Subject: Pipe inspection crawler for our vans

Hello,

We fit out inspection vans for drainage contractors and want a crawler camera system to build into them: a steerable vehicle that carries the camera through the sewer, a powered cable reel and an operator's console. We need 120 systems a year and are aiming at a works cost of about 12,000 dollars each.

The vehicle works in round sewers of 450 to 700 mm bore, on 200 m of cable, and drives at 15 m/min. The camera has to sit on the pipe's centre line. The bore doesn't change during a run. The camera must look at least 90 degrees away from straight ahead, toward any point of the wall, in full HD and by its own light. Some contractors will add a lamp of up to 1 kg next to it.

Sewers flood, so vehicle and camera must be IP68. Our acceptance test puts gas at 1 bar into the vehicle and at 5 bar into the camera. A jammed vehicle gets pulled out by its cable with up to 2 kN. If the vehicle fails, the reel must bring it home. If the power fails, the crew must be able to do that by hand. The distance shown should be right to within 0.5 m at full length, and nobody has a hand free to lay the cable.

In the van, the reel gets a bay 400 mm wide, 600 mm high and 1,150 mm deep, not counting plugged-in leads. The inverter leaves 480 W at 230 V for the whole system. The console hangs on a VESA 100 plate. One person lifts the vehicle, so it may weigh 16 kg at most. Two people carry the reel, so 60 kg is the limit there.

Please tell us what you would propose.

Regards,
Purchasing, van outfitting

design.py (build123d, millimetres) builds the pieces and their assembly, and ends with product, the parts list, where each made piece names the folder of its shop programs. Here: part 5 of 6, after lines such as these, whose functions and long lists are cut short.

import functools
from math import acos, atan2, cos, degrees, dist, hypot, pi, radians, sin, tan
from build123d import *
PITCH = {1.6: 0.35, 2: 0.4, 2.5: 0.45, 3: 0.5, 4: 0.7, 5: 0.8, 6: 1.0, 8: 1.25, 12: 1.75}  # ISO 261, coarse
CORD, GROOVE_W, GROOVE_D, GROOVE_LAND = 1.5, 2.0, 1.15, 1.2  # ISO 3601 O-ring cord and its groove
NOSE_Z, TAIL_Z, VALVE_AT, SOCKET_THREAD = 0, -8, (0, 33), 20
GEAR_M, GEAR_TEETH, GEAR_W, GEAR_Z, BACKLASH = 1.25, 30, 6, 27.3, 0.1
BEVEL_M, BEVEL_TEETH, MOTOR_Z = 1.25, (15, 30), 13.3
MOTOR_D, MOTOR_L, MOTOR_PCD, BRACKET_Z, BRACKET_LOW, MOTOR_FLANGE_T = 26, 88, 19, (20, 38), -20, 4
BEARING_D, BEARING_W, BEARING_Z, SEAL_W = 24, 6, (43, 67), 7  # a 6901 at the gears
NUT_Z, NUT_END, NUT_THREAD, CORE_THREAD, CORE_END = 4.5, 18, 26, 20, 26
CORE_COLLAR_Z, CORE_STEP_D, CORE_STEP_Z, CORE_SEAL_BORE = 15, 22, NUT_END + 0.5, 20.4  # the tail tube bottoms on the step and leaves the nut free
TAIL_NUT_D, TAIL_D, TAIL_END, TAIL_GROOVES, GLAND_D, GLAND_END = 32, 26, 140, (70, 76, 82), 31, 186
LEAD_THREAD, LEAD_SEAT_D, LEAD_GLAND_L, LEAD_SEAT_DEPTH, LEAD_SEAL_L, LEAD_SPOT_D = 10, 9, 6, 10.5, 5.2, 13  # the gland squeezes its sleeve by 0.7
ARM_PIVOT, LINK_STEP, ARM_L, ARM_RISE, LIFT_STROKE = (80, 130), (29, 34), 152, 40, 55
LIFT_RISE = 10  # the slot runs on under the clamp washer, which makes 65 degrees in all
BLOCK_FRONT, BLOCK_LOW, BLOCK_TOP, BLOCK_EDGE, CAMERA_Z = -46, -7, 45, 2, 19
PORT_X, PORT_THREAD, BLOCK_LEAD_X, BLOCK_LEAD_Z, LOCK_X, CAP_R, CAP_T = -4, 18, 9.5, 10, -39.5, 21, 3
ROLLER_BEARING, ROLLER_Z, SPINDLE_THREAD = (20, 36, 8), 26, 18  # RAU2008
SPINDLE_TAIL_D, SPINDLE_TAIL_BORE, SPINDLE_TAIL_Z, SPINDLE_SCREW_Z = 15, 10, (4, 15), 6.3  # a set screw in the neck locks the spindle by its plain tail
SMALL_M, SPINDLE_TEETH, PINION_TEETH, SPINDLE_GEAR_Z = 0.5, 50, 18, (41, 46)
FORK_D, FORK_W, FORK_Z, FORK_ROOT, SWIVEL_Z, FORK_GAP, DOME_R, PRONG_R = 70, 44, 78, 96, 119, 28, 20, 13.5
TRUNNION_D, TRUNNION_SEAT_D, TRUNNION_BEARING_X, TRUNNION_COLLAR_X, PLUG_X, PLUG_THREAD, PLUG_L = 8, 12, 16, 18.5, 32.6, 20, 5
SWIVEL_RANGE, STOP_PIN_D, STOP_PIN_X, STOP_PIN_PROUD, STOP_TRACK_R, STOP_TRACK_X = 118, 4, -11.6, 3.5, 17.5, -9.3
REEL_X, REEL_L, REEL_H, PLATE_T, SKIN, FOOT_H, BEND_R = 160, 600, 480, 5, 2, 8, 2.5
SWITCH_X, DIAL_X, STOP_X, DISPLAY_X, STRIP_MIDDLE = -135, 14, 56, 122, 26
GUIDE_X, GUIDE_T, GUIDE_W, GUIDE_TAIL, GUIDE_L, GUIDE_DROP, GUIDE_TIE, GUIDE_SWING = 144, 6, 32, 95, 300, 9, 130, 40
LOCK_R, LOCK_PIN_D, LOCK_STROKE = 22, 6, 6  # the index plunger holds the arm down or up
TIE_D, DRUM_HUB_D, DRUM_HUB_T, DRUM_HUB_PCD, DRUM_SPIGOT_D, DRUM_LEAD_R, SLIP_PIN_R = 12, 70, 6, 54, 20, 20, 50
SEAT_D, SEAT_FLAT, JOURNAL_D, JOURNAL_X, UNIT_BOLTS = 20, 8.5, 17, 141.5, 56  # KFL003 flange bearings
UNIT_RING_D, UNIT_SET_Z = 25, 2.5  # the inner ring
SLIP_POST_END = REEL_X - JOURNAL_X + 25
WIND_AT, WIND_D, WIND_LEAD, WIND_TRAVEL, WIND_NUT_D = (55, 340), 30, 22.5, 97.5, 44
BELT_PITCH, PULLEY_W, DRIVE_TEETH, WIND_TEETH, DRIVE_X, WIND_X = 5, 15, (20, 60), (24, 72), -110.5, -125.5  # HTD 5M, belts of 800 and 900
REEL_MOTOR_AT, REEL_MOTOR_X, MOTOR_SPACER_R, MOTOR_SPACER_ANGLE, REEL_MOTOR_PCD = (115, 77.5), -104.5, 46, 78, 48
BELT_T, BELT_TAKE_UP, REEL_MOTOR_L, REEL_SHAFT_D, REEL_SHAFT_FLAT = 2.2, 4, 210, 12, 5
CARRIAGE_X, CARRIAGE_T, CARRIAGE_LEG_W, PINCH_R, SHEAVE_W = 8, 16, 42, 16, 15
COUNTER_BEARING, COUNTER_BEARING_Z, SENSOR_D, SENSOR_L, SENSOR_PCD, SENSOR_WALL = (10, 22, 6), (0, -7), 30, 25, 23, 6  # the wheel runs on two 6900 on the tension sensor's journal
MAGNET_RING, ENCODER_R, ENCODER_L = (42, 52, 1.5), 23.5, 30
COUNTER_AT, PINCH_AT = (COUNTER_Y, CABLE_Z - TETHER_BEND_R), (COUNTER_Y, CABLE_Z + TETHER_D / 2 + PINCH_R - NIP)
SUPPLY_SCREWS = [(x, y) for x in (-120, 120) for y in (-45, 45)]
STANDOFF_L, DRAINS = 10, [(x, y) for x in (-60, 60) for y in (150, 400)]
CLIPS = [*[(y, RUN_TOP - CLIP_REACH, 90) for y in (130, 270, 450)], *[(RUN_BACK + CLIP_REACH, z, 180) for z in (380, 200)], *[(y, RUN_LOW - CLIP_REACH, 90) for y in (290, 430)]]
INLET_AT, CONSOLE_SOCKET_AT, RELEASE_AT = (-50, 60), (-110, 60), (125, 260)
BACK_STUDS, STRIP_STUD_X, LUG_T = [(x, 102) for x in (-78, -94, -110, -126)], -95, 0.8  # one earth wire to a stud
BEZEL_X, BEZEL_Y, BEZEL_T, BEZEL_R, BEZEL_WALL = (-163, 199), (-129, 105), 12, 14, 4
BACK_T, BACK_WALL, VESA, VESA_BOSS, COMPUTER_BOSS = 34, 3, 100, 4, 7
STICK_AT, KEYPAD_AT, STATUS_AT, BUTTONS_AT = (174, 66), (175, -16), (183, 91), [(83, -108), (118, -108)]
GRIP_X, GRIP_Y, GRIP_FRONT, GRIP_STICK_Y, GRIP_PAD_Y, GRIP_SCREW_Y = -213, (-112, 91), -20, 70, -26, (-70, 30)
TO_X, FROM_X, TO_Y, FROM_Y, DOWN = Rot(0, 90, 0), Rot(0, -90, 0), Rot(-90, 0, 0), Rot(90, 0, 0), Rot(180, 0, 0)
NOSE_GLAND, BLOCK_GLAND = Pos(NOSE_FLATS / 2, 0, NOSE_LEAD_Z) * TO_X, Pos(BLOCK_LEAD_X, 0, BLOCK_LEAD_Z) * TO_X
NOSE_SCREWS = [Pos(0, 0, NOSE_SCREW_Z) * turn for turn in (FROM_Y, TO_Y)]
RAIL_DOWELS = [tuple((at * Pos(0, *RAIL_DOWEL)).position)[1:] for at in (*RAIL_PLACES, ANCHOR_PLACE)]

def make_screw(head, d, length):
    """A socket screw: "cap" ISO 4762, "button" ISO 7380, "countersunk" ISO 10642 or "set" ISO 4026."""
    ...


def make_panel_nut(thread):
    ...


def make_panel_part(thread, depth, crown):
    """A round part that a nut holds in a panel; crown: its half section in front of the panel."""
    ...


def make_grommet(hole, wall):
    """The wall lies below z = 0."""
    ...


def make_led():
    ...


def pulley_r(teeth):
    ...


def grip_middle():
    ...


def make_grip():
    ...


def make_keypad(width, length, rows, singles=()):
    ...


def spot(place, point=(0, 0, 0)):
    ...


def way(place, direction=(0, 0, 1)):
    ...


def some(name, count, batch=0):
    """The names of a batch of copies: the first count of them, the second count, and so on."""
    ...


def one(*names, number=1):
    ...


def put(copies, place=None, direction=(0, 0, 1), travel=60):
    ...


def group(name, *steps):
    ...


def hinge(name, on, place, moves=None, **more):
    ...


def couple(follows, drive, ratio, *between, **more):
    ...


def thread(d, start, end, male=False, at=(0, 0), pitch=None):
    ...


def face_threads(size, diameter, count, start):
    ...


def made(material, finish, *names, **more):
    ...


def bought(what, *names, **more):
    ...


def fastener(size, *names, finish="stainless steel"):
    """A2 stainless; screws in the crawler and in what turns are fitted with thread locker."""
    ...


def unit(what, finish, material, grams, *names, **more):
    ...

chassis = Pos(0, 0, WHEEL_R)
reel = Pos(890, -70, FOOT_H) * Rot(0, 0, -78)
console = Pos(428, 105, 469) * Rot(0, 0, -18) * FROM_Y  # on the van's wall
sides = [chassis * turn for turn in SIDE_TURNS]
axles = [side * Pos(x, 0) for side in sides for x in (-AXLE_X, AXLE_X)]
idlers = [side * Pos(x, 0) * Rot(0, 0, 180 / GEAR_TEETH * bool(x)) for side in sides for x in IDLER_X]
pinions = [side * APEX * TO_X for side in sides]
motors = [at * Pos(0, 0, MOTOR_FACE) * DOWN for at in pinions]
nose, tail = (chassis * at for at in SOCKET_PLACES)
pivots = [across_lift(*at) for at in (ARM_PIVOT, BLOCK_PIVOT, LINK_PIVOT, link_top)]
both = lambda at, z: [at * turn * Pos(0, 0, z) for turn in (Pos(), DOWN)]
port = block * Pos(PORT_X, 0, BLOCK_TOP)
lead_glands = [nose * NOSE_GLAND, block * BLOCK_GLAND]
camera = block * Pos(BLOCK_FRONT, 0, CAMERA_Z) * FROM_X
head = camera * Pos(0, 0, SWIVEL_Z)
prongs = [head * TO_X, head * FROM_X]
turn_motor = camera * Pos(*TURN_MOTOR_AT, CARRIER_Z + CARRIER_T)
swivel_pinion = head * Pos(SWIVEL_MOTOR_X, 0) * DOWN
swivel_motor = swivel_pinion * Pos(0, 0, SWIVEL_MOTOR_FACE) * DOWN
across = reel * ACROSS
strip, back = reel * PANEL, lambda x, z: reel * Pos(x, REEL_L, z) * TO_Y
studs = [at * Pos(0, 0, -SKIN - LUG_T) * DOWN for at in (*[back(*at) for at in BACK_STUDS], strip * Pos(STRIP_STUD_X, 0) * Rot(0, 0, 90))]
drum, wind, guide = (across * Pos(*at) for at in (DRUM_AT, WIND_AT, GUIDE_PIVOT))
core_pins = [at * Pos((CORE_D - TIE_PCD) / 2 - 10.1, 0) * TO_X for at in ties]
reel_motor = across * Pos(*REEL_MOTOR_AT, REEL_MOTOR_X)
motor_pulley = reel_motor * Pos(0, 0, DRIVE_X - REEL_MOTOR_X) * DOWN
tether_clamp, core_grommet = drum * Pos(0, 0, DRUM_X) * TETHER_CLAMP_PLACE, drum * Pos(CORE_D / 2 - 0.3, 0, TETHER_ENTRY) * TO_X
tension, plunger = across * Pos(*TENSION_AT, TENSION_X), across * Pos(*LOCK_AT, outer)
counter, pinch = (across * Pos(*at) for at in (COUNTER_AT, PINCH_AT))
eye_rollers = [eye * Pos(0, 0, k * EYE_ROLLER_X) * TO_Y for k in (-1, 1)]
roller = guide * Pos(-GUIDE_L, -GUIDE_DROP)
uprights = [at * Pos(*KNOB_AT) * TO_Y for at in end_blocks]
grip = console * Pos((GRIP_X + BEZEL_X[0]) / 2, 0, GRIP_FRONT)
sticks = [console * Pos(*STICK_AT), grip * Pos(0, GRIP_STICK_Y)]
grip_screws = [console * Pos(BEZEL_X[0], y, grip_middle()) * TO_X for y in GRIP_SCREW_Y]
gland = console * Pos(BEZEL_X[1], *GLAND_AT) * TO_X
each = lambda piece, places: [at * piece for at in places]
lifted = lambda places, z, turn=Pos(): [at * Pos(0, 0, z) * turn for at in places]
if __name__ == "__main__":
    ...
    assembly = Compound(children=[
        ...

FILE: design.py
        console * Pos(*STATUS_AT, -BEZEL_WALL) * make_led(),  # Status lamp-1
        console * make_grip(),  # Grip-1
        console * Pos(BEZEL_X[0], GRIP_PAD_Y, grip_middle()) * FROM_X * make_grommet(10, BACK_WALL),  # Grommet-1
        *each(make_screw("cap", 3, 8), lifted(grip_screws, BACK_WALL)),  # Grip screw
        *each(make_panel_part(16, 16, [(13, 0), (12, 3), (5, 8), (5, 11), (10, 13), (10, 22, 4), (0, 23)]), sticks),  # Joystick
        *each(make_panel_nut(16), [sticks[0] * Pos(0, 0, -BEZEL_WALL), sticks[1] * Pos(0, 0, -BACK_WALL), back(*CONSOLE_SOCKET_AT) * Pos(0, 0, -SKIN)]),  # Nut M16
        *each(make_panel_part(12, 20, [(9, 0), (9, 3, -1), (5.5, 3), (5.5, 4.5, 1), (0, 4.5)]), [console * Pos(*at) for at in BUTTONS_AT]),  # Console button
        gland * make_panel_part(12, 8, [(8, 0), (8, 4), (7, 4), (7, 13, 2), (3.2, 15), (3.2, 1), (0, 1)]),  # Console gland-1
        *each(make_panel_nut(12), [*[console * Pos(*at, -BEZEL_WALL) for at in BUTTONS_AT], gland * Pos(0, 0, -BACK_WALL), strip * Pos(DIAL_X, 0, -SKIN), back(*RELEASE_AT) * Pos(0, 0, -SKIN), plunger * Pos(0, 0, -PLATE_T)]),  # Nut M12
        console * Pos(*KEYPAD_AT) * make_keypad(34, 126, [20 * k - 50 for k in range(6)]),  # Keypad-1
        grip * Pos(0, GRIP_PAD_Y) * make_keypad(40, 148, [-27, 14, 28, 53], singles=[-52]),  # Grip keypad-1
    ])

    AL, SHEET, STAINLESS, ACETAL = "aluminium 6061-T6", "aluminium 5052-H32", "stainless steel 303", "acetal (POM)"
    NICKEL, SILVER, BLACK, PANEL_GREY = "#8f8a72 nickel", "#c9cac6 anodised aluminium", "#1b1b1b anodised aluminium", "#d3cdcf paint"
    X, Y, Z, NX, NY, NZ = (1, 0, 0), (0, 1, 0), (0, 0, 1), (-1, 0, 0), (0, -1, 0), (0, 0, -1)
    hands = ("left", "right")
    wheels = ("left wheels", "left rear wheel", "right wheels", "right front wheel")
    idler_names = [f"{hand} idler {k + 1}" for hand in hands for k in range(3)]
    bearings = lambda name, number: one(f"{name} inner", f"{name} outer", number=number)
    socket_threads = [thread(SOCKET_THREAD, 0, -10, True, pitch=1.5), thread(NUT_THREAD, 4, 12, True, pitch=1)]

    pieces = {
        **made("brass C360", NICKEL, "Hull"),
        **made(AL, "#8f8a72 anodised aluminium", "Lid", "Side cover"),  # hard anodised, which parts them from the hull's nickel
        **made(AL, "#b5b09c anodised aluminium", "Axle housing"),
        **made(AL, SILVER, "Wheel hub", "Lift base", "Lift arm", "Lift link", "Link bridge", "Head block", "Face plate", "Guide arm", "Guide tie", "Bezel"),
        **made(AL, "aluminium", "Motor bracket", "Motor flange", "Gear spacer", "Carrier", "Pinion plate", "Rail", "Anchor rail", "Window post", "Drum tie", "Drum hub", "Tether clamp", "Motor spacer",
               "Tension post", "Carriage", "Counter wheel", "Eye block", "Apron block"),
        **made(AL, BLACK, "Barrel", "Camera head", "Console back", "End block"),
        **made(AL, BLACK, "Fork", threads=[{"male": False, "d": PLUG_THREAD, "pitch": 1, "from": [k * PLUG_X, 0, SWIVEL_Z], "to": [k * (PLUG_X - PLUG_L - 0.5), 0, SWIVEL_Z]} for k in (1, -1)]),
        **made(AL, BLACK, "Prong plug", threads=[thread(PLUG_THREAD, -PLUG_L, -1.5, True, pitch=1)]),
        **made(STAINLESS, "stainless steel", "Axle", "Idler pin", "Nose nut", "Nose plug", "Tail nut", "Pivot pin", "Clamp washer", "Drive trunnion", "Hollow trunnion", "Rod", "Sill rod", "Roller axle"),
        **made(STAINLESS, "stainless steel", "Tail tube", threads=[thread(24, TAIL_END + 2, TAIL_END + 12, True, pitch=1)]),
        **made(STAINLESS, "stainless steel", "Tail gland", threads=[thread(24, TAIL_END, TAIL_END + 13, pitch=1)]),
        **made(STAINLESS, "stainless steel", "Lead gland", "Block gland", threads=[thread(LEAD_THREAD, -LEAD_GLAND_L, -1.5, True, pitch=1)]),
        **made(STAINLESS, "stainless steel", "Neck", threads=[thread(SPINDLE_THREAD, ROLLER_Z, 13, pitch=1)]),
        **made(STAINLESS, "stainless steel", "Spindle", threads=[thread(SPINDLE_THREAD, SPINDLE_TAIL_Z[1], 24, True, pitch=1)]),
        **made("alloy steel 42CrMo4", "steel", "Axle gear", "Idler"),
        **made("brass C360", "brass", "Pinion"),
        **made("rubber NR", "black rubber", "Tyre"),
        **made("rubber NBR", "black rubber", "Face gasket"),
        **made(AL, BLACK, "Port cap", threads=[thread(PORT_THREAD, -8, -2, True, pitch=1)]),
        **made(ACETAL, "black plastic", "End cap", "Pinch roller", "Guide bush", "Guide roller", "Side roller", "Eye roller", "Tie end"),
        **made("PA12", "black plastic", "Corner cap", "Grip"),
        **made("PA12", "black plastic", "Top bumper", folder="bumper"),
        **made("PA12", "#b3203f plastic", "Bottom bumper", folder="bumper"),
        **made("acrylic", "clear", "Lamp window", "Pane"),
        **made("FR4", "green plastic", "Main board", "Camera board", "Reel board", "Console board"),
        **made("FR4", "white plastic", "Lamp board"),
        **made(SHEET, PANEL_GREY, "Right plate", "Left plate", "Front cover", "Rear cover", "Crank cover", "Front top", "Rear top", "Back panel", "Front panel", "Control strip"),  # masked where they lie on the rails, which earth them
        **made(SHEET, "aluminium", "Floor", "Drum flange", "Motor plate", "Board roof"),
        **made(SHEET, "#7d736e paint", "Splash guard"),
        **made("aluminium 6063-T6", "aluminium", "Bottom trim", "Top trim", "Drum core"),
        **fastener("ISO10642 M3x8", "Drive motor screw"),
        **fastener("ISO10642 M3x10", "Lid screw", "Sensor screw"),
        **fastener("ISO10642 M3x12", "Cover screw", "Housing screw", "Bridge screw"),
        **fastener("ISO10642 M4x10", "Bracket screw"),
        **fastener("ISO10642 M4x12", "Slip ring screw"),
        **fastener("ISO10642 M4x16", "Post screw"),
        **fastener("ISO10642 M5x12", "Reel motor screw"),
        **fastener("ISO10642 M5x16", "Rail screw"),
        **fastener("ISO10642 M6x20", "Unit screw"),
        **fastener("ISO7040 M6", "Unit nut"),
        **fastener("ISO4032 M4", "Earth nut"),
        **fastener("ISO10642 M6x16", "Rod screw", "Spacer screw", "Tension screw"),
        **fastener("ISO7380 M2.5x10", "Camera board screw"),
        **fastener("ISO7380 M3x6", "Main board screw", "Floor screw", "Reel board screw", "Computer screw"),
        **fastener("ISO7380 M3x8", "Pivot screw"),
        **fastener("ISO7380 M3x10", "Carrier screw"),
        **fastener("ISO7380 M3x12", "Fork screw"),
        **fastener("ISO7380 M4x6", "Side screw", "Clip screw"),
        **fastener("ISO7380 M4x8", "Earth screw", "Supply screw", "Counter screw"),
        **fastener("ISO7380 M4x10", "Top screw", "Back screw", "Guard screw", "Front screw", "Pane screw", "Roof screw", "Floor rail screw"),
        **fastener("ISO7380 M4x12", "Foot screw"),
        **fastener("ISO7380 M5x10", "Gear screw", "Hub screw"),
        **fastener("ISO7380 M5x16", "Tether clamp screw"),
        **fastener("ISO7380 M5x16", "End cap screw", finish="blackened steel"),
        **fastener("ISO7380 M5x20", "Corner screw", finish="blackened steel"),
        **fastener("ISO7380 M6x16", "Guide screw", "Tie screw"),
        **fastener("ISO4762 M1.6x4", "Stator screw"),
        **fastener("ISO4762 M1.6x6", "Rotation motor screw"),
        **fastener("ISO4762 M2x6", "Face screw"),
        **fastener("ISO4762 M2.5x8", "Pinion plate screw"),
        **fastener("ISO4762 M2.5x10", "Bumper screw"),
        **fastener("ISO4762 M3x8", "Grip screw"),
        **fastener("ISO4762 M3x12", "Console screw"),
        **fastener("ISO4762 M4x12", "Motor flange screw"),
        **fastener("ISO4762 M4x20", "Handle screw"),
        **fastener("ISO4762 M4x25", "Eye block screw"),
        **fastener("ISO4762 M4x40", "Base screw"),
        **fastener("ISO4762 M5x16", "Drum pulley screw"),
        **fastener("ISO4762 M6x12", "Wheel screw"),
        **fastener("ISO4762 M6x16", "Motor plate screw"),
        **fastener("ISO4762 M6x20", "Clamp screw"),
        **fastener("ISO4026 M3x8", "Nose screw"),
        **fastener("ISO4026 M3x16", "Trunnion screw"),
        **fastener("ISO4026 M4x4", "Journal screw"),
        **fastener("ISO4026 M4x6", "Wind nut screw", "Pulley screw"),
        **fastener("ISO4026 M4x10", "Spindle screw"),
        **fastener("ISO4026 M5x12", "Lock screw"),
        **fastener("ISO4026 M6x16", "Prong screw"),
        **fastener("ISO2338 3x10", "Cover dowel", "Core pin", "Rail dowel"),
        **fastener("ISO2338 3x12", "Camera key"),
        **fastener("ISO2338 4x10", "Bracket dowel", "Stop pin"),
        **bought("BEARING 6901", "Axle bearing inner", "Axle bearing outer"),
        **bought("BEARING 6902", "Wheel bearing inner", "Wheel bearing outer"),
        **bought("BEARING 6800", "Pinion bearing inner", "Pinion bearing outer"),
        **bought("BEARING 6900", "Counter bearing inner", "Counter bearing outer"),
        **bought("BEARING 6004", "Tension bearing inner", "Tension bearing outer"),
        **bought("ORING 42x1.5", "Housing seal"),
        **bought("ORING 23.5x1.5", "Neck seal"),
        **bought("ORING 18x1.5", "Core seal"),
        **bought("ORING 59.5x1.5", "Fork seal"),
        **bought("ORING 6.3x1", "Head seal"),
        **unit("O-ring 135 x 1.5 NBR", "black rubber", "rubber NBR", 1, "Lid seal"),
        **unit("O-ring 140 x 1.5 NBR", "black rubber", "rubber NBR", 1, "Cover seal"),
        **unit("twin-lip pressure seal 15x28x7 NBR, 6 bar both ways", "black rubber", "rubber NBR", 5, "Axle seal"),
        **unit("twin-lip pressure seal 25x35x7 NBR, 6 bar both ways", "black rubber", "rubber NBR", 6, "Barrel seal"),
        **unit("gland sealing ring 7.5 x 23 NBR with bend sleeve", "black rubber", "rubber NBR", 6, "Gland ring"),
        **unit("gland sealing sleeve 6 x 9 x 5.2 NBR", "black rubber", "rubber NBR", 0.3, "Lead seal"),
        **unit("epoxy potting resin, 32 ml", "black plastic", "epoxy", 36, "Potting"),
        **unit("clear epoxy potting resin, 0.5 ml", "clear", "epoxy", 0.5, "Lamp resin"),
        **unit("closed-cell polyurethane foam sleeve 18 x 32 x 12", "black rubber", "foam", 2.5, "Pinch tyre"),
        **unit("self-adhesive EPDM foam tape 10 x 3", "black rubber", "foam", 1.5, "Roof seal"),
        **unit("ring lug M4 for 2.5 mm2, tinned", "zinc steel", "copper", 1, "Earth lug"),
        **unit("weld stud ISO 13918 PT M4 x 10, AlMg3", "aluminium", SHEET, 0.4, "Earth stud", threads=[thread(4, 0, 10 - LUG_T, True)]),
        **unit("serrated washer DIN 6798 M4", "stainless steel", "stainless steel 304", 0.2, "Earth washer"),
        **unit("circlip DIN 472 28x1.2", "blackened steel", "spring steel", 1.8, "Axle circlip", flexible=True),
        **unit("circlip DIN 472 36x1.5", "blackened steel", "spring steel", 3, "Barrel circlip", flexible=True),
        **unit("circlip DIN 472 35x1.5, stainless", "stainless steel", "stainless spring steel 301", 3, "Seal circlip", flexible=True),
        **unit("circlip DIN 471 10x1", "blackened steel", "spring steel", 0.4, "Pinion circlip", flexible=True),
        **unit("circlip DIN 471 20x1.2", "blackened steel", "spring steel", 1.3, "Tension circlip", flexible=True),
        **unit("polymer thrust washer 8.5 x 14 x 1", "dark grey plastic", ACETAL, 0.14, "Thrust washer"),
        **unit("washer ISO 7093 M3", "stainless steel", "stainless steel 304", 0.3, "Pivot washer"),
        **unit("washer ISO 7093 M4", "stainless steel", "stainless steel 304", 0.8, "Counter washer"),
        **unit("washer ISO 7093 M5", "stainless steel", "stainless steel 304", 1.4, "Gear washer"),
        **unit("washer ISO 7093 M6", "stainless steel", "stainless steel 304", 2.8, "Wheel washer"),
        **unit("friction washer 6.4 x 18 x 1", "stainless steel", "stainless steel 304", 1.7, "Friction washer"),
        **unit("shim ring 8 x 10 x 0.3", "stainless steel", "stainless steel 304", 0.07, "Swivel shim"),
        **unit("sintered bronze bush 10x14x6", "bronze", "sintered bronze", 3, "Idler bush"),
        **unit("sintered bronze bush 16x20x40", "bronze", "sintered bronze", 30, "Carriage bush"),
        **unit("flanged polymer bush 6x8x7", "dark grey plastic", ACETAL, 0.3, "Pivot bush"),
        **unit("spacer 2.7 x 5 x 5", "brass", "brass C360", 0.6, "Board spacer"),
        **unit("spacer 10.2 x 12.5 x 6", "steel", "steel C45", 1.9, "Pinion spacer"),
        **unit("hexagon spacer M3 x 10", "brass", "brass C360", 1.6, "Standoff", threads=[thread(3, 0, STANDOFF_L)]),
        **unit("rubber-lined P-clip 12 x 10", "black rubber", "stainless steel 304", 4, "Cable clip"),
        **unit("eye bolt DIN 580 M8", "stainless steel", "stainless steel 304", 50, "Lashing eye", threads=[thread(8, 0, -13, True)]),
        **unit("eye bolt DIN 580 M12", "stainless steel", "stainless steel 304", 180, "Lifting eye", threads=[thread(12, 0, -19.5, True)]),
        **unit("blanking plug for a 22 mm hole", "black rubber", "rubber NBR", 2, "Shaft plug"),
        **unit("hand crank 180 with a 10 mm hexagon", "blackened steel", "steel C45", 240, "Crank"),
        **unit("snap-in tool clip 10 mm", "black plastic", "PA6", 1, "Crank clip"),
        **unit("locking pull knob M12 with Bowden cable", "black plastic", "PA6", 60, "Brake release", threads=[thread(12, 0, -30, True, pitch=1)]),
        **unit("knurled heat-set insert M3 x 5", "brass", "brass C360", 0.2, "Grip insert", threads=[thread(3, 5, 0)]),
        **unit("shoulder screw ISO 7379 8x16 M6", "stainless steel", "stainless steel 304", 13, "Pinch screw", threads=[thread(6, 0, -11, True)]),
        **unit("shoulder screw ISO 7379 8x30 M6", "stainless steel", "stainless steel 304", 19, "Eye roller screw", threads=[thread(6, 0, -11, True)]),
        **unit("shoulder screw ISO 7379 8x40 M6", "blackened steel", "stainless steel 304", 23, "Side roller screw", threads=[thread(6, 0, -11, True)]),
        **unit("ball bearing MR128 8x12x2.5", "steel", "bearing steel 100Cr6", 0.4, "Trunnion bearing inner", "Trunnion bearing outer"),
        **unit("ball bearing MR104 4x10x4", "steel", "bearing steel 100Cr6", 0.6, "Swivel bearing inner", "Swivel bearing outer"),
        **unit("ball bearing MR85 5x8x2.5", "steel", "bearing steel 100Cr6", 0.2, "Hub bearing inner", "Hub bearing outer"),
        **unit("ball bearing MR63 3x6x2", "steel", "bearing steel 100Cr6", 0.1, "Shaft bearing inner", "Shaft bearing outer"),
        **unit("crossed roller bearing RAU2008 20x36x8", "steel", "bearing steel 100Cr6", 11, "Roller bearing inner"),
        **unit("crossed roller bearing RAU2008 20x36x8", "steel", "bearing steel 100Cr6", 29, "Roller bearing outer"),
        **unit("flange bearing KFL003, 17 bore", "zinc", "zinc", 90, "Bearing unit"),
        **unit("flange bearing KFL003, 17 bore", "steel", "bearing steel 100Cr6", 25, "Bearing unit inner",
               threads=[{"male": False, "d": 4, "pitch": 0.7, "from": [UNIT_RING_D / 2, 0, UNIT_SET_Z], "to": [JOURNAL_D / 2, 0, UNIT_SET_Z]}]),
        **unit("bevel gear, module 1.25, 30 teeth, case-hardened", "steel", "steel 16MnCr5", 36, "Bevel wheel"),
        **unit("bevel gear with long hub, module 1.25, 15 teeth, case-hardened", "steel", "steel 16MnCr5", 17, "Bevel pinion"),
        **unit("bevel gear, module 0.5, 30 teeth, hardened", "steel", "steel C45", 2.1, "Swivel wheel"),
        **unit("bevel gear with long hub, module 0.5, 15 teeth, hardened", "steel", "steel C45", 1.5, "Swivel pinion"),
        **unit("brushless geared motor 26 mm, 24 V 30 W, rated 5130 rpm, planetary 66:1, Hall sensors", "blackened steel", "steel C45", 235, "Drive motor", threads=face_threads(3, MOTOR_PCD, 4, 45)),
        **unit("brushless geared motor 26 mm, 24 V 30 W, rated 5130 rpm, planetary 66:1, Hall sensors", "steel", "steel C45", 5, "Drive shaft"),
        **unit("geared motor 13 mm, 12 V 1.5 W, planetary 256:1, slip clutch and encoder", "steel", "steel C45", 28, "Rotation motor", threads=face_threads(1.6, 9.6, 2, 135)),
        **unit("geared motor 13 mm, 12 V 1.5 W, planetary 256:1, slip clutch and encoder", "steel", "steel C45", 1, "Rotation shaft"),
        **unit("geared motor 10 mm, 12 V 0.75 W, planetary 256:1, slip clutch and encoder", "steel", "steel C45", 15, "Swivel motor"),
        **unit("geared motor 10 mm, 12 V 0.75 W, planetary 256:1, slip clutch and encoder", "steel", "steel C45", 0.3, "Swivel shaft"),
        **unit("brushless geared servo motor 62 mm, 24-60 V 100 W, planetary 25:1, with encoder, four-quadrant RS-485 drive and hand-released holding brake", "black paint", "steel C45", 2700, "Reel motor",
               threads=face_threads(5, REEL_MOTOR_PCD, 4, 45 - MOTOR_SPACER_ANGLE)),
        **unit("brushless geared servo motor 62 mm, 24-60 V 100 W, planetary 25:1, with encoder, four-quadrant RS-485 drive and hand-released holding brake", "steel", "steel C45", 28, "Reel motor shaft"),
        **unit("magnetic encoder read head M8 x 1, 5 V, quadrature, IP67", "stainless steel", "stainless steel 304", 10, "Encoder", threads=[thread(8, 0, ENCODER_L, True, pitch=1)]),
        **unit("encoder pole ring 42 x 52 x 1.5, 72 poles", "dark grey plastic", "ferrite", 4, "Magnet ring"),
        **unit("panel nut M8 x 1", "zinc steel", "brass C360", 1.5, "Encoder nut", threads=[thread(8, 0, -3, pitch=1)]),
        **unit("radial force sensor 30 mm, 200 N, overload 2 kN, journal 10, amplified, 5 V, IP67", "stainless steel", "stainless steel 304", 110, "Tension sensor",
               threads=[*face_threads(3, SENSOR_PCD, 3, -90), thread(4, 21.05, 12.05)]),
        **unit("capsule slip ring 12.5 mm with flange and socket, 8 ways, 2 A", "black plastic", "ABS", 5, "Slip ring", "Slip rotor"),
        **unit("through-bore slip ring 20 mm, 6 ways, 5 A", "black plastic", "ABS", 60, "Drum slip ring", threads=[thread(4, SLIP_POST_END, SLIP_POST_END - 10, at=(0, SLIP_PIN_R))]),
        **unit("through-bore slip ring 20 mm, 6 ways, 5 A", "black plastic", "ABS", 90, "Drum slip rotor"),
        **unit("self-reversing lead screw 30 x 22.5 with follower nut", "stainless steel", "stainless steel 304", 1400, "Wind screw"),
        **unit("self-reversing lead screw 30 x 22.5 with follower nut", "stainless steel", "phosphor bronze", 170, "Wind nut"),
        **unit("pulley HTD 5M, 20 teeth", "aluminium", AL, 27, "Motor pulley",
               threads=[{"male": False, "d": 4, "pitch": PITCH[4], "from": [round(pulley_r(DRIVE_TEETH[0]), 2), 0, PULLEY_W / 2], "to": [REEL_SHAFT_FLAT, 0, PULLEY_W / 2]}]),
        **unit("pulley HTD 5M, 24 teeth", "aluminium", AL, 34, "Wind drive pulley"),
        **unit("bolt-on pulley HTD 5M, 60 teeth", "aluminium", AL, 215, "Drum pulley"),
        **unit("pulley HTD 5M, 72 teeth", "aluminium", AL, 300, "Wind pulley"),
        **unit("high-torque toothed belt 5M-800-12, aramid cord", "black rubber", "rubber CR", 35, "Drive belt"),
        **unit("toothed belt HTD 5M-900-12", "black rubber", "rubber CR", 40, "Wind belt"),
        **unit("tether cable 7.5 mm, 200 m, 2 x 1.5 mm2 and two pairs, aramid core 4 kN", "#f0492c plastic", "TPU", 14000, "Tether pack"),
        **unit("bulkhead socket M20, 8 poles, 5 A, IP68", "stainless steel", "stainless steel 316", 55, "Socket", threads=socket_threads),
        **unit("bulkhead socket M20, 8 poles, 5 A, IP68, wide key", "stainless steel", "stainless steel 316", 55, "Nose socket", threads=socket_threads),
        **unit("plug core, 8 poles, 5 A, IP68", "stainless steel", "stainless steel 316", 35, "Plug core", threads=[thread(CORE_THREAD, CORE_STEP_Z + GROOVE_W, CORE_END, True, pitch=1)]),
        **unit("plug core for an angled body, 8 poles, 5 A, IP68, wide key", "stainless steel", "stainless steel 316", 38, "Nose core"),
        **unit("socket insert 16 mm, 8 poles, 2 A, keyed", "black plastic", "PBT-GF30", 4, "Contact insert"),
        **unit("pin insert 16 mm, 8 poles, 2 A, keyed", "black plastic", "PBT-GF30", 4, "Pin insert"),

        **unit("gas fill valve M8 x 1 with cap", "stainless steel", "stainless steel 316", 4, "Fill valve", threads=[thread(8, 0, -7, True, pitch=1)]),
        **unit("board camera 1/2.8 inch, analogue Full HD (AHD), 12 V, 85 degree lens", "black plastic", "ABS", 5, "Imager"),
        **unit("sapphire window 14 x 1.5", "clear", "glass", 0.9, "Lens window"),
        **unit("white LED 3 mm, 20 mA", "white plastic", "acrylic", 0.1, "Head LED"),
        **unit("bridge handle, 117 centres", "black plastic", "PA6-GF30", 45, "Handle"),
        **unit("rubber foot 24 x 8", "black rubber", "rubber", 4, "Foot"),
        **unit("sprung index plunger M12 x 1, pin 6, with knob", "stainless steel", "stainless steel 304", 18, "Plunger", threads=[thread(12, 0, -14, True, pitch=1)]),
        **unit("sprung index plunger M12 x 1, pin 6, with knob", "black plastic", "stainless steel 304", 14, "Plunger knob"),
        **unit("rocker switch, two poles, 250 V 10 A", "black plastic", "PA6 V0", 15, "Mains switch"),
        **unit("IEC C14 inlet with 6.3 A fuse and earth", "black plastic", "PA6 V0", 20, "Mains inlet"),
        **unit("panel counter display, 5 V", "black plastic", "ABS", 50, "Counter display"),
        **unit("potentiometer 10k with push switch and knob", "black plastic", "ABS", 12, "Tension dial", threads=[thread(12, 0, -18, True, pitch=1)]),
        **unit("emergency stop 22 mm, twist to reset, two break contacts", "#d01818 plastic", "PA6", 45, "Stop button", threads=[thread(22, 0, -20, True, pitch=1)]),
        **unit("emergency stop collar", "#e3d21c plastic", "ABS", 2, "Stop collar"),
        **unit("panel nut M22 x 1", "black plastic", "PA6", 2, "Stop nut", "Socket nut", threads=[thread(22, 0, -3, pitch=1)]),
        **unit("panel nut M16 x 1", "zinc steel", "brass C360", 3, "Nut M16", threads=[thread(16, 0, -3, pitch=1)]),
        **unit("panel nut M12 x 1", "zinc steel", "brass C360", 2, "Nut M12", threads=[thread(12, 0, -3, pitch=1)]),
        **unit("panel socket M16 with plug, 8 poles", "black plastic", "PA6", 30, "Console socket", threads=[thread(16, 0, -14, True, pitch=1)]),
        **unit("power supply 100-240 V to 54 V 480 W, isolated, potted IP67", "aluminium", AL, 2800, "Supply", threads=[thread(4, 0, 8, at=at) for at in SUPPLY_SCREWS]),
        **unit("touch screen 12.1 inch, 1280 x 800", "#2e393f paint", "glass", 620, "Screen"),
        **unit("fanless single-board computer 3.5 inch with heat spreader underneath, 500 GB and AHD capture card, 12 V 18 W", "green plastic", "FR4", 275, "Computer"),
        **unit("self-adhesive thermal pad 70 x 50 x 1.2, 3 W/mK", "grey plastic", "silicone", 11, "Thermal pad"),
        **unit("panel socket M22, USB 3 A, with lead", "black plastic", "PA6", 20, "USB socket", threads=[thread(22, 0, -25, True, pitch=1)]),
        **unit("panel socket M22, RJ45, with lead", "black plastic", "PA6", 20, "Network socket", threads=[thread(22, 0, -25, True, pitch=1)]),
        **unit("green LED 3 mm, 5 mA", "#27402c plastic", "acrylic", 0.1, "Status lamp"),
        **unit("thumb joystick M16, Hall effect, 3.3 V", "black plastic", "PA6", 20, "Joystick", threads=[thread(16, 0, -16, True, pitch=1)]),
        **unit("stainless push button M12", "stainless steel", "stainless steel 304", 12, "Console button", threads=[thread(12, 0, -20, True, pitch=1)]),
        **unit("PTFE tube 4.9 x 4.2, 15 long", "white plastic", "PTFE", 0.2, "Wire liner"),
        **unit("grommet for a 10 mm hole in a 3 mm wall, bore 7", "black rubber", "rubber NBR", 0.5, "Grommet"),
        **unit("grommet for a 9 mm hole in a 7 mm wall, bore 6", "black rubber", "rubber NBR", 0.6, "Base grommet"),
        **unit("grommet for an 8 mm hole in a 4 mm wall, bore 5", "black rubber", "rubber NBR", 0.4, "Rotor grommet"),
        **unit("grommet for an 18 mm hole in a 2 mm wall, bore 15", "black rubber", "rubber NBR", 0.8, "Reel grommet"),
        **unit("cable gland M12 x 1", "black plastic", "PA6", 4, "Console gland", threads=[thread(12, 0, -8, True, pitch=1)]),
        **unit("membrane keypad, 12 keys", "#b9bcb9 plastic", "PET", 5, "Keypad"),
        **unit("membrane keypad, 9 keys", "#55585a plastic", "PET", 7, "Grip keypad"),
    }
    gland_thread = lambda at: {"male": False, "d": LEAD_THREAD, "pitch": 1, "from": spot(at), "to": spot(at, (0, 0, -LEAD_GLAND_L - 1.5))}
    pieces["Head block"]["threads"] = [thread(PORT_THREAD, BLOCK_TOP, BLOCK_TOP - 9, at=(PORT_X, 0), pitch=1), gland_thread(BLOCK_GLAND)]
    pieces["Nose plug"]["threads"] = [gland_thread(NOSE_GLAND)]
    pieces["Carriage"]["threads"] = [thread(8, CARRIAGE_T, 0, at=(COUNTER_AT[0] - WIND_AT[0], COUNTER_AT[1] + ENCODER_R - WIND_AT[1]), pitch=1)]

    bodies = {
        "reel": ["Floor-1"],
        "hull": [
            *one("Hull", "Lid", "Lid seal", "Main board", "Nose socket", "Nose core", "Nose nut", "Nose plug", "Socket", "Plug core", "Tail nut", "Tail tube", "Potting", "Gland ring", "Tail gland", "Lead seal", "Lead gland", "Fill valve", "Lift base", "Lifting eye", "Base grommet"),
            *[copy for name, count in (
                ("Lid screw", 8), ("Main board screw", 4), ("Side cover", 2), ("Cover seal", 2), ("Cover screw", 16), ("Cover dowel", 4), ("Axle housing", 4), ("Housing seal", 4), ("Housing screw", 16),
                ("Axle bearing outer", 4), ("Wheel bearing outer", 4), ("Axle circlip", 4), ("Axle seal", 4), ("Idler pin", 6), ("Motor bracket", 2), ("Bracket screw", 4), ("Drive motor", 2), ("Drive motor screw", 8),
                ("Bracket dowel", 4), ("Motor flange", 2), ("Motor flange screw", 4), ("Pinion bearing outer", 4), ("Core seal", 2),
                ("Nose screw", 2), ("Base screw", 4), ("Friction washer", 2), ("Clamp washer", 2), ("Clamp screw", 2)) for copy in some(name, count)],
            *[copy for k in (0, 2) for copy in (f"Pivot pin-{k + 1}", *some("Pivot washer", 2, k), *some("Pivot screw", 2, k))]],
        **{name: [*one("Axle", "Axle gear", "Gear washer", "Gear screw", "Wheel hub", "Tyre", "Wheel washer", "Wheel screw", "Axle bearing inner", "Wheel bearing inner", number=k + 1),
                  *one("Gear spacer" if k % 2 else "Bevel wheel", number=k // 2 + 1)] for k, name in enumerate(wheels)},
        **{name: one("Idler", "Idler bush", number=k + 1) for k, name in enumerate(idler_names)},
        **{f"{hand} motor": [*one("Drive shaft", "Bevel pinion", "Pinion spacer", "Pinion circlip", number=k + 1), *some("Pinion bearing inner", 2, k)] for k, hand in enumerate(hands)},
        "arms": [*some("Lift arm", 2), *some("Pivot bush", 4)],
        "links": [*some("Lift link", 2), *some("Pivot bush", 4, 1), "Link bridge-1", *some("Bridge screw", 2)],
        "head block": [*one("Head block", "Port cap", "Lock screw", "Neck", "Neck seal", "Spindle", "Slip ring", "Roller bearing inner", "Contact insert", "Pin insert", "Camera key"),
                       *one("Block gland", "Spindle screw"), *one("Fill valve", "Lead seal", number=2), *some("Stator screw", 2),
                       *[copy for k in (1, 3) for copy in (f"Pivot pin-{k + 1}", *some("Pivot washer", 2, k), *some("Pivot screw", 2, k))]],
        "barrel": [
            *one("Barrel", "Slip rotor", "Roller bearing outer", "Barrel circlip", "Barrel seal", "Carrier", "Rotation motor", "Camera board", "Fork", "Fork seal", "Top bumper", "Bottom bumper", "Swivel motor"), "Fill valve-3",
            *one("Pinion plate", "Hub bearing outer", "Shaft bearing outer", "Stop pin", "Seal circlip", "Rotor grommet", "Swivel shim"),
            *[copy for name, count in (("Carrier screw", 3), ("Rotation motor screw", 2), ("Board spacer", 2), ("Camera board screw", 2), ("Fork screw", 4), ("Prong screw", 2), ("Prong plug", 2), ("Bumper screw", 4),
                                       ("Lamp board", 2), ("Lamp resin", 2), ("Lamp window", 2), ("Trunnion bearing outer", 2), ("Swivel bearing outer", 2), ("Pinion plate screw", 3)) for copy in some(name, count)]],
        "rotation motor": one("Rotation shaft", "Pinion", "Hub bearing inner", "Shaft bearing inner"),
        "swivel motor": [*one("Swivel shaft", "Swivel pinion"), *some("Swivel bearing inner", 2)],
        "head": [*one("Camera head", "Swivel wheel", "Drive trunnion", "Hollow trunnion", "Wire liner", "Face gasket", "Face plate", "Imager", "Lens window"),
                 *some("Trunnion bearing inner", 2), *some("Head seal", 4), *some("Thrust washer", 2), *some("Trunnion screw", 2), *some("Face screw", 4), *some("Head LED", 4)],
        "drum": [*one("Drum core", "Tether pack", "Tether clamp", "Drum slip rotor", "Drum pulley", "Wind drive pulley"), *[copy for k in (1, 3) for copy in one("Bearing unit inner", "Journal screw", number=k)],
                 *some("Drum flange", 2), *some("Drum tie", 4), *some("Core pin", 4), *some("Tie screw", 8), *some("Drum hub", 2), *some("Hub screw", 8), *some("Drum pulley screw", 4), *some("Tether clamp screw", 2), "Reel grommet-6"],
        "reel motor": one("Reel motor shaft", "Motor pulley", "Pulley screw"),
        "wind screw": [*one("Wind screw", "Wind pulley"), *[copy for k in (2, 4) for copy in one("Bearing unit inner", "Journal screw", number=k)]],
        "belt idler": ["Tension bearing outer-1"],
        "level wind": [*one("Wind nut", "Wind nut screw", "Carriage", "Carriage bush", "Encoder", "Encoder nut", "Tension sensor", "Counter washer", "Counter screw", "Pinch screw"), *some("Sensor screw", 3),
                       *some("Counter bearing inner", 2), "Eye block-1", *some("Eye block screw", 2), *some("Eye roller screw", 2)],
        "counter wheel": [*one("Counter wheel", "Magnet ring"), *some("Counter bearing outer", 2)],
        "pinch roller": one("Pinch roller", "Pinch tyre"),
        **{f"{hand} eye roller": [f"Eye roller-{k + 1}"] for k, hand in enumerate(hands)},
        "arm lock": ["Plunger knob-1"],
        "guide arm": [*one("Guide tie", "Roller axle"), *some("Guide arm", 2), *some("Guide bush", 2), *some("End block", 2), *some("Tie end", 2), *some("Guide screw", 6), *some("Side roller screw", 2)],
        "guide roller": ["Guide roller-1"],
        **{f"{hand} side roller": [f"Side roller-{2 - k}"] for k, hand in enumerate(hands)},
    }

    pairs = lambda a, b, how, count, per=1: [[f"{a}-{k + 1}", f"{b}-{k // per + 1}", how] for k in range(count)]
    joins = [
        *pairs("Cover dowel", "Hull", "press", 4, 4), *pairs("Bracket dowel", "Hull", "press", 4, 4), *pairs("Idler pin", "Side cover", "press", 6, 3), *pairs("Idler bush", "Idler", "press", 6),
        *pairs("Axle bearing inner", "Axle", "press", 4), *pairs("Wheel bearing inner", "Axle", "press", 4), *pairs("Axle seal", "Axle housing", "press", 4), *pairs("Tyre", "Wheel hub", "overmould", 4),
        *[[f"Pivot bush-{k + 1}", f"Lift {'arm' if k < 4 else 'link'}-{k % 2 + 1}", "press"] for k in range(8)],
        ["Contact insert-1", "Head block-1", "glue"], ["Pin insert-1", "Neck-1", "glue"], ["Slip rotor-1", "Rotor grommet-1", "press"],
        ["Barrel seal-1", "Barrel-1", "press"], ["Roller bearing outer-1", "Barrel-1", "press"], ["Pinion-1", "Rotation shaft-1", "glue"],
        ["Swivel wheel-1", "Drive trunnion-1", "glue"], ["Wire liner-1", "Hollow trunnion-1", "press"], *pairs("Lamp board", "Fork", "glue", 2, 2), *pairs("Lamp resin", "Fork", "glue", 2, 2), *pairs("Lamp window", "Lamp resin", "glue", 2),
        *pairs("Lamp window", "Fork", "glue", 2, 2), ["Trunnion bearing inner-1", "Drive trunnion-1", "press"], ["Trunnion bearing inner-2", "Hollow trunnion-1", "press"], ["Stop pin-1", "Fork-1", "press"],
        *pairs("Pinion bearing inner", "Bevel pinion", "press", 4, 2), *pairs("Pinion bearing outer", "Motor bracket", "glue", 4, 2),
        *pairs("Swivel bearing inner", "Swivel pinion", "glue", 2, 2),
        ["Hub bearing outer-1", "Pinion plate-1", "glue"], ["Shaft bearing outer-1", "Carrier-1", "glue"], ["Camera key-1", "Neck-1", "press"],
        ["Imager-1", "Face plate-1", "glue"], ["Lens window-1", "Face plate-1", "glue"], *pairs("Head LED", "Face plate", "glue", 4, 4),
        ["Carriage bush-1", "Carriage-1", "press"], ["Pinch tyre-1", "Pinch roller-1", "press"], *pairs("Core pin", "Drum tie", "press", 4),
        ["Potting-1", "Tail tube-1", "glue"], *pairs("Guide bush", "Guide arm", "press", 2), *pairs("Tie end", "Guide tie", "press", 2, 2),
        ["Mains switch-1", "Control strip-1", "snap"], ["Counter display-1", "Control strip-1", "snap"], ["Mains inlet-1", "Back panel-1", "snap"],
        *pairs("Earth stud", "Back panel", "weld", 4, 4), ["Earth stud-5", "Control strip-1", "weld"], ["Screen-1", "Bezel-1", "glue"], ["Keypad-1", "Bezel-1", "glue"], ["Grip keypad-1", "Grip-1", "glue"],
        *pairs("Grip insert", "Grip", "press", 2, 2), ["Status lamp-1", "Bezel-1", "glue"], ["Thermal pad-1", "Console back-1", "glue"],
        *pairs("Rail dowel", "Left plate", "press", len(RAIL_DOWELS), len(RAIL_DOWELS)), ["Roof seal-1", "Board roof-1", "glue"],
        *pairs("Counter bearing outer", "Counter wheel", "press", 2, 2), ["Magnet ring-1", "Counter wheel-1", "glue"], ["Tension bearing inner-1", "Tension post-1", "press"],
        *[[f"Shaft plug-{n}", f"{hand} plate-1", "press"] for n, hand in enumerate(("Right", "Left", "Left"), 1)], *pairs("Crank clip", "Back panel", "snap", 2, 2), *[["Crank-1", clip, "snap"] for clip in some("Crank clip", 2)],
    ]

    TRAVEL = 400
    joints = [
        {"name": "travel", "type": "slide", "on": "reel", "moves": "hull", "at": [0, 0, 0], "axis": [-1, 0, 0], "range": [0, TRAVEL], "loose": True},
        *[hinge(name, "hull", at * Pos(0, 0, sum(BEARING_Z) / 2)) for name, at in zip(wheels, axles)],
        *[hinge(name, "hull", at * Pos(0, 0, GEAR_Z + GEAR_W / 2)) for name, at in zip(idler_names, idlers)],
        *[hinge(f"{hand} motor", "hull", at) for hand, at in zip(hands, motors)],
        hinge("lift", "hull", pivots[0], "arms", range=[-LIFT_RISE, LIFT_STROKE], holds_by=["Clamp washer-1", "Lift arm-1"]),
        hinge("links", "hull", pivots[2]),
        hinge("head block", "arms", pivots[1]),
        hinge("rotation", "head block", camera * Pos(0, 0, ROLLER_Z), "barrel"),
        hinge("rotation motor", "barrel", turn_motor),
        hinge("swivel", "barrel", prongs[0], "head", range=[-SWIVEL_RANGE, SWIVEL_RANGE]),
        hinge("swivel motor", "barrel", swivel_motor),
        hinge("drum", "reel", drum),
        hinge("reel motor", "reel", reel_motor),
        hinge("wind screw", "reel", wind),
        hinge("belt idler", "reel", tension),
        {"name": "level wind", "type": "slide", "on": "reel", "moves": "level wind", "at": spot(wind), "axis": way(wind), "range": [-WIND_TRAVEL, WIND_TRAVEL]},  # the screw turns it back at each end
        hinge("counter wheel", "level wind", counter),
        hinge("pinch roller", "level wind", pinch),
        *[hinge(f"{hand} eye roller", "level wind", at) for hand, at in zip(hands, eye_rollers)],
        {"name": "arm lock", "type": "slide", "on": "reel", "moves": "arm lock", "at": spot(plunger), "axis": way(plunger), "range": [0, LOCK_STROKE]},
        hinge("guide arm", "reel", guide * DOWN, range=[0, GUIDE_SWING], after={"arm lock": LOCK_STROKE}, holds_by=["Plunger knob-1", "Guide arm-1"]),  # as far as the short slots in the nose let it
        hinge("guide roller", "guide arm", roller),
        *[hinge(f"{hand} side roller", "guide arm", at) for hand, at in zip(hands, uprights[::-1])],
    ]

    couples = []
    for k, hand in enumerate(hands):
        train = [(wheels[2 * k], f"Axle gear-{2 * k + 1}"), *[(idler_names[3 * k + n], f"Idler-{3 * k + n + 1}") for n in range(3)], (wheels[2 * k + 1], f"Axle gear-{2 * k + 2}")]
        couples += [couple(b, a, -1, gear_b, gear_a) for (a, gear_a), (b, gear_b) in zip(train, train[1:])]
        couples.append(couple(f"{hand} motor", wheels[2 * k], BEVEL_TEETH[1] / BEVEL_TEETH[0], f"Bevel pinion-{k + 1}", f"Bevel wheel-{k + 1}"))
    couples += [
        couple("rotation motor", "rotation", SPINDLE_TEETH / PINION_TEETH, "Pinion-1", "Spindle-1"),
        couple("swivel motor", "swivel", BEVEL_TEETH[1] / BEVEL_TEETH[0], "Swivel pinion-1", "Swivel wheel-1"),
        {"follows": "reel motor", "drive": "drum", "between": ["Motor pulley-1", "Drum pulley-1"], "belt": "Drive belt-1"},
        {"follows": "wind screw", "drive": "drum", "between": ["Wind pulley-1", "Wind drive pulley-1"], "belt": "Wind belt-1"},
        couple("level wind", "wind screw", WIND_LEAD / 360, "Wind nut-1", "Wind screw-1", unit=True),
    ]

    stood = lambda bar, *fixings: [put([bar], across, Z, 340), *[put([copy], across, NZ) for copy in fixings]]
    order = []
    for k, axle in enumerate(axles):
        n = k + 1
        order += [
            group(f"axle {n}", put([f"Axle-{n}"]), put(bearings("Axle bearing", n), axle, NZ), put(bearings("Wheel bearing", n), axle)),
            group(f"cartridge {n}", put([f"Axle housing-{n}"]), put([f"@axle {n}"], axle, Z, 80), put([f"Axle circlip-{n}"], axle), put([f"Axle seal-{n}"], axle), put([f"Housing seal-{n}"], axle, NZ)),
        ]
    order += [group(f"idler {n}", put([f"Idler-{n}"]), put([f"Idler bush-{n}"], idlers[n - 1])) for n in range(1, 7)]
    for k, (hand, side) in enumerate(zip(hands, sides)):
        n = k + 1
        order += [
            group(f"{hand} side", put([f"Side cover-{n}"]), *[put([f"@cartridge {2 * k + j}"], side) for j in (1, 2)], put(some("Housing screw", 8, k), side, NZ),
                  *[put([f"@idler {3 * k + j}"], side, NZ) for j in (1, 2, 3)], put(some("Idler pin", 3, k), side, NZ), put(some("Axle gear", 2, k), side, NZ), put(one("Bevel wheel", "Gear spacer", number=n), side, NZ),
                  put(some("Gear washer", 2, k), side, NZ), put(some("Gear screw", 2, k), side, NZ), put([f"Cover seal-{n}"], side, NZ)),
            group(f"{hand} gearmotor", put(one("Drive motor", "Drive shaft", number=n)), put([f"Motor flange-{n}"], motors[k]), put(some("Drive motor screw", 4, k), motors[k])),
            group(f"{hand} pinion", put([f"Bevel pinion-{n}"]),
                  *[put(copies, pinions[k]) for copies in (bearings("Pinion bearing", 2 * k + 1), [f"Pinion spacer-{n}"], bearings("Pinion bearing", 2 * k + 2), [f"Pinion circlip-{n}"])]),
            group(f"{hand} motor", put([f"Motor bracket-{n}"]), put([f"@{hand} pinion"], motors[k]), put([f"@{hand} gearmotor"], pinions[k]), put(some("Motor flange screw", 2, k), pinions[k], Z, 110)),
        ]
    order += [group(f"wheel {n}", put([f"Wheel hub-{n}"]), put([f"Tyre-{n}"], axles[n - 1])) for n in range(1, 5)]
    order += [
        *[group(f"{name} {k + 1}", put([f"Lift {name}-{k + 1}"]), put([f"Pivot bush-{first + k}", f"Pivot bush-{first + k + 2}"], sides[k], NZ)) for name, first in (("arm", 1), ("link", 5)) for k in (0, 1)],
        group("head block", put(["Head block-1"]), put(["Contact insert-1"], camera), put(["Lead seal-2"], lead_glands[1]), put(["Block gland-1"], lead_glands[1]), put(["Port cap-1"], port), put(["Fill valve-2"], port)),
        group("nose plug", put(["Nose core-1"]), put(["Nose nut-1"], nose), put(["Core seal-1"], nose), put(["Nose plug-1"], nose), put(["Lead seal-1"], lead_glands[0]), put(["Lead gland-1"], lead_glands[0])),
        group("tail plug", put(["Plug core-1"]), put(["Tail nut-1"], tail), put(["Core seal-2"], tail), put(["Tail tube-1"], tail), {"put": ["Potting-1"], "in_place": "poured"}, put(["Gland ring-1"], tail), put(["Tail gland-1"], tail)),
        group("face", put(["Face plate-1"]), put(["Lens window-1"], head), put(some("Head LED", 4), head, NZ), put(["Imager-1"], head, NZ)),
        group("head", put(["Camera head-1"]), *[put([f"Thrust washer-{k + 1}"], prongs[k]) for k in (0, 1)]),
        group("swivel pinion", put(["Swivel pinion-1"]), *[put(bearings("Swivel bearing", n), swivel_pinion) for n in (1, 2)]),
        group("drive trunnion", put(["Drive trunnion-1"]), put(bearings("Trunnion bearing", 1), prongs[0], NZ), *[put([f"Head seal-{n}"], prongs[0], NZ) for n in (2, 1)]),
        group("hollow trunnion", put(["Hollow trunnion-1"]), put(["Wire liner-1"], prongs[1]), put(bearings("Trunnion bearing", 2), prongs[1], NZ), *[put([f"Head seal-{n}"], prongs[1], NZ) for n in (4, 3)]),
        group("fork", put(["Fork-1"]), put(["Stop pin-1", *some("Lamp board", 2)], camera, Z, 80), {"put": some("Lamp resin", 2), "in_place": "poured"}, put(some("Lamp window", 2), camera, Z, 80),
              put(["@head"], camera), put(["@drive trunnion"], prongs[0]), put(["@hollow trunnion"], prongs[1]), put(["@swivel pinion"], camera, NZ), put(["Swivel shim-1"], camera, NZ), put(one("Swivel motor", "Swivel shaft"), camera, NZ),
              put(["Swivel wheel-1"], prongs[0]), put([*some("Trunnion screw", 2), *some("Prong screw", 2), "Fill valve-3"], camera, NY),
              put(["Face gasket-1"], head), put(["@face"], head), put(some("Face screw", 4), head),  # the face's two small plugs go through the liner first, while head and prong are still open
              *[put([f"Prong plug-{k + 1}"], prongs[k]) for k in (0, 1)],
              put(one("Top bumper", "Bottom bumper"), camera), put(some("Bumper screw", 4), camera), put(["Fork seal-1"], camera, NZ)),
        group("neck", put(["Neck-1"]), put(one("Pin insert", "Camera key"), camera, NZ), put(["Neck seal-1"], camera, NZ)),  # the insert's lead ends in a small keyed plug
        group("pinion plate", put(["Pinion plate-1"]), put(bearings("Hub bearing", 1), camera)),
        group("carrier", put(["Carrier-1"]), put(["Rotor grommet-1"], camera), put(bearings("Shaft bearing", 1), camera, NZ), put(one("Rotation motor", "Rotation shaft"), camera), put(some("Rotation motor screw", 2), camera, NZ), put(["Pinion-1"], camera, NZ)),
        group("camera", put(["Barrel-1"]), put(bearings("Roller bearing", 1), camera), put(["Barrel circlip-1"], camera), put(["Barrel seal-1"], camera, NZ), put(["Seal circlip-1"], camera, NZ),
              put(["@pinion plate"], camera), put(some("Pinion plate screw", 3), camera),
              put(["Spindle-1"], camera, Z, 80), put(["@neck"], camera, NZ), put(["Spindle screw-1"], camera, Y),  # the neck's lead hangs free through the spindle and turns with the neck
              put(one("Slip ring", "Slip rotor"), camera), put(some("Stator screw", 2), camera),  # only now is it plugged in, before the spindle's mouth; its slack coils back into the neck
              put(["@carrier"], camera), put(some("Carrier screw", 3), camera), put(some("Board spacer", 2), camera), put(["Camera board-1"], camera), put(some("Camera board screw", 2), camera),
              put(["@fork"], camera), put(some("Fork screw", 4), camera, Z, 80)),
        group("crawler", put(["Hull-1"]), *[put(some("Cover dowel", 2, k), sides[k]) for k in (0, 1)], *[put([f"@{hand} motor"], side) for hand, side in zip(hands, sides)], put(some("Bracket dowel", 4), chassis),
              put(some("Bracket screw", 4), chassis), *[put([f"@{hand} side"], side) for hand, side in zip(hands, sides)], *[put(some("Cover screw", 8, k), sides[k], Z, 90) for k in (0, 1)], put(["Nose socket-1"], nose), put(["Socket-1", "Fill valve-1"], tail),
              put(["Main board-1"], chassis), put(some("Main board screw", 4), chassis), put(["Lid seal-1"], chassis), put(["Lid-1"], chassis), put(some("Lid screw", 8), chassis),
              put(["Lift base-1"], chassis), put(["Base grommet-1"], nose), put(["Lifting eye-1"], tail), put(some("Base screw", 4), chassis, Z, 140), put(["Pivot pin-1", "Pivot pin-3"], sides[0], Z, 70), *[put([f"Friction washer-{k + 1}"], sides[k]) for k in (0, 1)],
              put(["@arm 1"], sides[0]), put(["@link 1"], sides[0]), put(["Pivot pin-2", "Pivot pin-4"], sides[0], Z, 70), put(["@head block", "Link bridge-1"], sides[1], Z, 70), put(["@arm 2"], sides[1]), put(["@link 2"], sides[1]),
              *[put([f"{name}-{2 * j + k + 1}" for j in range(count)], sides[k]) for k in (0, 1) for name, count in (("Pivot washer", 4), ("Pivot screw", 4), ("Bridge screw", 1), ("Clamp washer", 1), ("Clamp screw", 1))],
              put(["@camera"], camera), put(["Lock screw-1"], chassis, NZ, 20), put(["@tail plug"], tail),
              put(["@nose plug"], nose), *[put([f"Nose screw-{n}"], nose * at) for n, at in enumerate(NOSE_SCREWS, 1)],  # once it is coupled, its body is turned gland up and locked
              *[put([copy], axle) for n, axle in enumerate(axles, 1) for copy in (f"@wheel {n}", f"Wheel washer-{n}", f"Wheel screw-{n}")]),
    ]
    order += [
        *[group(f"flange {k + 1}", put([f"Drum flange-{k + 1}"]), put([f"Drum hub-{k + 1}"], end), put(some("Hub screw", 4, k), end, NZ)) for k, end in enumerate(both(drum, 0))],
        group("anchored flange", put(["@flange 1"]), put(["Tether clamp-1"], drum, NZ), put(some("Tether clamp screw", 2), drum)),
        group("drum", put(["@flange 2"]), put(some("Drum tie", 4), drum), put(some("Tie screw", 4, 1), drum, NZ), put(["Drum core-1"], drum, Z, 230), put(["Reel grommet-6"], core_grommet),
              put(["@anchored flange"], drum), put(some("Tie screw", 4), drum), *[put([f"Core pin-{k + 1}"], at, Z, 110) for k, at in enumerate(core_pins)],
              {"put": ["Tether pack-1"], "in_place": "wound"}, put(["Drum pulley-1"], drum, NZ), put(some("Drum pulley screw", 4), drum, NZ), put(["Wind drive pulley-1"], drum, NZ), put(one("Drum slip ring", "Drum slip rotor"), drum)),
        group("pinch roller", put(["Pinch roller-1"]), put(["Pinch tyre-1"], wind)),
        group("counter wheel", put(["Counter wheel-1"]), put(bearings("Counter bearing", 1), wind), put(bearings("Counter bearing", 2), wind, NZ), put(["Magnet ring-1"], wind)),
        group("carriage", put(["Carriage-1"]), put(["Carriage bush-1"], wind), put(["Tension sensor-1"], wind), put(some("Sensor screw", 3), wind, NZ),
              *[put([copy], wind, NZ) for copy in ("@counter wheel", "Counter washer-1", "Counter screw-1", "@pinch roller", "Pinch screw-1")], put(["Encoder-1"], wind), put(["Encoder nut-1"], wind),
              put(["Eye block-1"], wind, NZ), put(some("Eye block screw", 2), wind), put(some("Eye roller", 2), reel), put(some("Eye roller screw", 2), reel)),
        group("wind pulley", put(["Wind pulley-1"]), put(["Wind belt-1"], across)),  # each belt lies slack on its pulley's flange
        group("motor pulley", put(["Motor pulley-1"]), put(["Pulley screw-1"], motor_pulley, X), put(["Drive belt-1"], across)),
        group("level wind", put(one("Wind screw", "Wind nut")), put(["@carriage"], wind, NZ, 200), put(["Wind nut screw-1"], wind, X), put(["@wind pulley"], wind, NZ)),
        group("reel motor", put(one("Reel motor", "Reel motor shaft")), put(["Motor plate-1"], across, NZ), put(some("Reel motor screw", 4), across, NZ), put(["@motor pulley"], across, NZ),
              put(some("Motor spacer", 4), across, NZ), put(some("Motor plate screw", 4), across, Z, 190)),
        *[group(f"plate {k + 1}", put([name]), *[put(one("Bearing unit", "Bearing unit inner", number=2 * k + j), out, NZ) for j in (1, 2)], put(some("Unit screw", 4, k), out), put(some("Unit nut", 4, k), out, NZ),
                put([f"Window post-{k + 1}"], out, NZ), put(some("Post screw", 2, k), out), put(some("Cable clip", len(CLIPS), k), out, NZ), put(some("Clip screw", len(CLIPS), k), out, NZ))
          for k, (name, out) in enumerate(zip(("Right plate-1", "Left plate-1"), both(across, 0)))],
        group("right wall", put(["@plate 1"]), put(one("Plunger", "Plunger knob"), across), put(["Nut M12-6", "Apron block-1"], across, NZ), put(["Rail screw-1"], across)),
        group("belt idler", put(["Tension post-1"]), put(bearings("Tension bearing", 1), across), put(["Tension circlip-1"], across)),
        group("hood", put(["Board roof-1"]), put(some("Reel grommet", 3), reel, NY), put(["Reel grommet-4", "Reel grommet-5"], reel), put(["Roof seal-1", "Rail-6"], reel, Y, 140), put(some("Roof screw", 2), reel, NY),
              put(["Rail-7"], reel, NZ, 130), put(some("Roof screw", 2, 1), reel)),
        group("splash guard", put(["Rail-12"]), put(["Splash guard-1"], reel, Y), put(some("Guard screw", 2), reel, Y)),
        group("anchor rail", put(["Anchor rail-1"]), *[put([copy], reel) for copy in ("Earth washer-6", "Earth lug-6", "Earth screw-1")]),
        *[group(f"guide arm {k + 1}", put([f"Guide arm-{k + 1}"]), put([f"Guide bush-{k + 1}"], out)) for k, out in enumerate(both(across, 0))],
        group("control strip", put(["Control strip-1"]), *[put([f"Earth {name}-5"], studs[4], Z, 15) for name in ("stud", "washer", "lug", "nut")],
              put(one("Mains switch", "Counter display", "Tension dial", "Stop collar"), strip), put(["Stop button-1"], strip), put(["Stop nut-1", "Nut M12-4"], strip, NZ)),
        group("back panel", put(["Back panel-1"]), *[put(some(f"Earth {name}", 4), studs[0]) for name in ("stud", "washer", "lug", "nut")],
              put([*one("Mains inlet", "Console socket", "Brake release"), *some("Crank clip", 2)], reel, Y), put(["Nut M16-3", "Nut M12-5"], reel, NY)),
        group("floor", put(["Floor-1"]), put(["Supply-1", *some("Standoff", 6)], reel), put([*some("Floor screw", 6), *some("Supply screw", 4)], reel, NZ), put(["Reel board-1"], reel),
              put(some("Reel board screw", 6), reel)),
        group("grip", put(["Grip-1"]), put(some("Grip insert", 2), console, X), put(["Joystick-2", "Grip keypad-1"], console), {"put": ["Nut M16-2"], "path": [[13.4 * v for v in way(console, NZ)], [50 * v for v in way(console, X)]]}),
        group("bezel", put(["Bezel-1"]), put([*one("Screen", "Keypad", "Joystick"), *some("Console button", 2)], console), put(["Nut M16-1", "Status lamp-1", *some("Nut M12", 2)], console, NZ)),
        group("console", put(["Console back-1"]), put(["Grommet-1"], console, NX), put(["@grip"], console, NX), put(some("Grip screw", 2), console, X, 20),
              put(one("Console gland", "USB socket", "Network socket"), gland), {"put": ["Nut M12-3", *some("Socket nut", 2)], "path": [[24 * v for v in way(gland, NZ)], [50 * v for v in way(console)]]},
              put(["Thermal pad-1"], console), put(one("Computer", "Console board"), console), put(some("Computer screw", 8), console), put(["@bezel"], console), put(some("Console screw", 6), console, NZ)),
        put(["@plate 2"]), put(some("Rail dowel", len(RAIL_DOWELS)), across),  # the frame is built up on the left plate, and each bar is screwed as it is stood there
        *stood("@belt idler", "Tension screw-1"), *stood("Apron block-2", "Rail screw-9"), *[step for n in range(1, 6) for step in stood(f"Rail-{n}", f"Rail screw-{9 + n}")], *stood("@hood", "Rail screw-15", "Rail screw-16"),
        *stood("Rail-8", "End cap-2", "End cap screw-3"), *stood("Rail-9", "End cap screw-4"),
        *[step for n, rail in enumerate(("Rail-10", "@anchor rail", "Rail-11"), 5) for step in stood(rail, f"Corner cap-{n}", f"Corner screw-{n}")],
        *[step for n, rod in enumerate((*some("Rod", 5)[2:], "Sill rod-1"), 9) for step in stood(rod, f"Rod screw-{n}")], put(["@guide arm 2"], across, Z, 330),
        *stood("@level wind"), *stood("Rod-1", "Rod screw-7"), *stood("@splash guard", "Corner cap-8", "Corner screw-8"), *stood("@reel motor", *some("Spacer screw", 4)),
        *stood("@drum"),  # its pulleys drop into the slack belts, which the motor's slots and the eccentric post then tighten
        put(["@guide arm 1"], across), put(["@right wall"], across),
        put([*some("Rail screw", 8)[1:], "Slip ring screw-1", "Rod screw-1", *some("Rod screw", 6)[2:], *some("Corner cap", 4), "End cap-1"], across), put([*some("Corner screw", 4), *some("End cap screw", 2), "Shaft plug-1"], across),
        put(["Shaft plug-2", "Shaft plug-3"], across, NZ),
        *[put(copies, out) for k, (cover, out) in enumerate(zip(one("Rear cover", "Crank cover"), both(across, 0)))
          for copies in ([cover, *one("Front cover", "Bottom trim", "Top trim", number=k + 1)], some("Side screw", 14, k))],
        put(some("Journal screw", 4), across, X, 20),
        put(["@floor"], reel, NZ), put([*some("Foot", 4), *some("Floor rail screw", 4)], reel, NZ), put(some("Foot screw", 4), reel, NZ),
        put(["@back panel"], reel, Y), put([*some("Back screw", 4), *some("Lashing eye", 2), "Crank-1"], reel, Y),
        # The tail plug is led out from under the drum, over the motor, beside the carriage and over the sill rod; the tether is pressed sideways under the foam tyre into the counter wheel and dropped between the eye rollers.
        # Then the slot's rod shuts it in, and the front panel's slot goes over the plug.
        put(["Rod-2"], reel, NY), put(["Rod screw-2"], across), put(["Rod screw-8"], across, NZ),
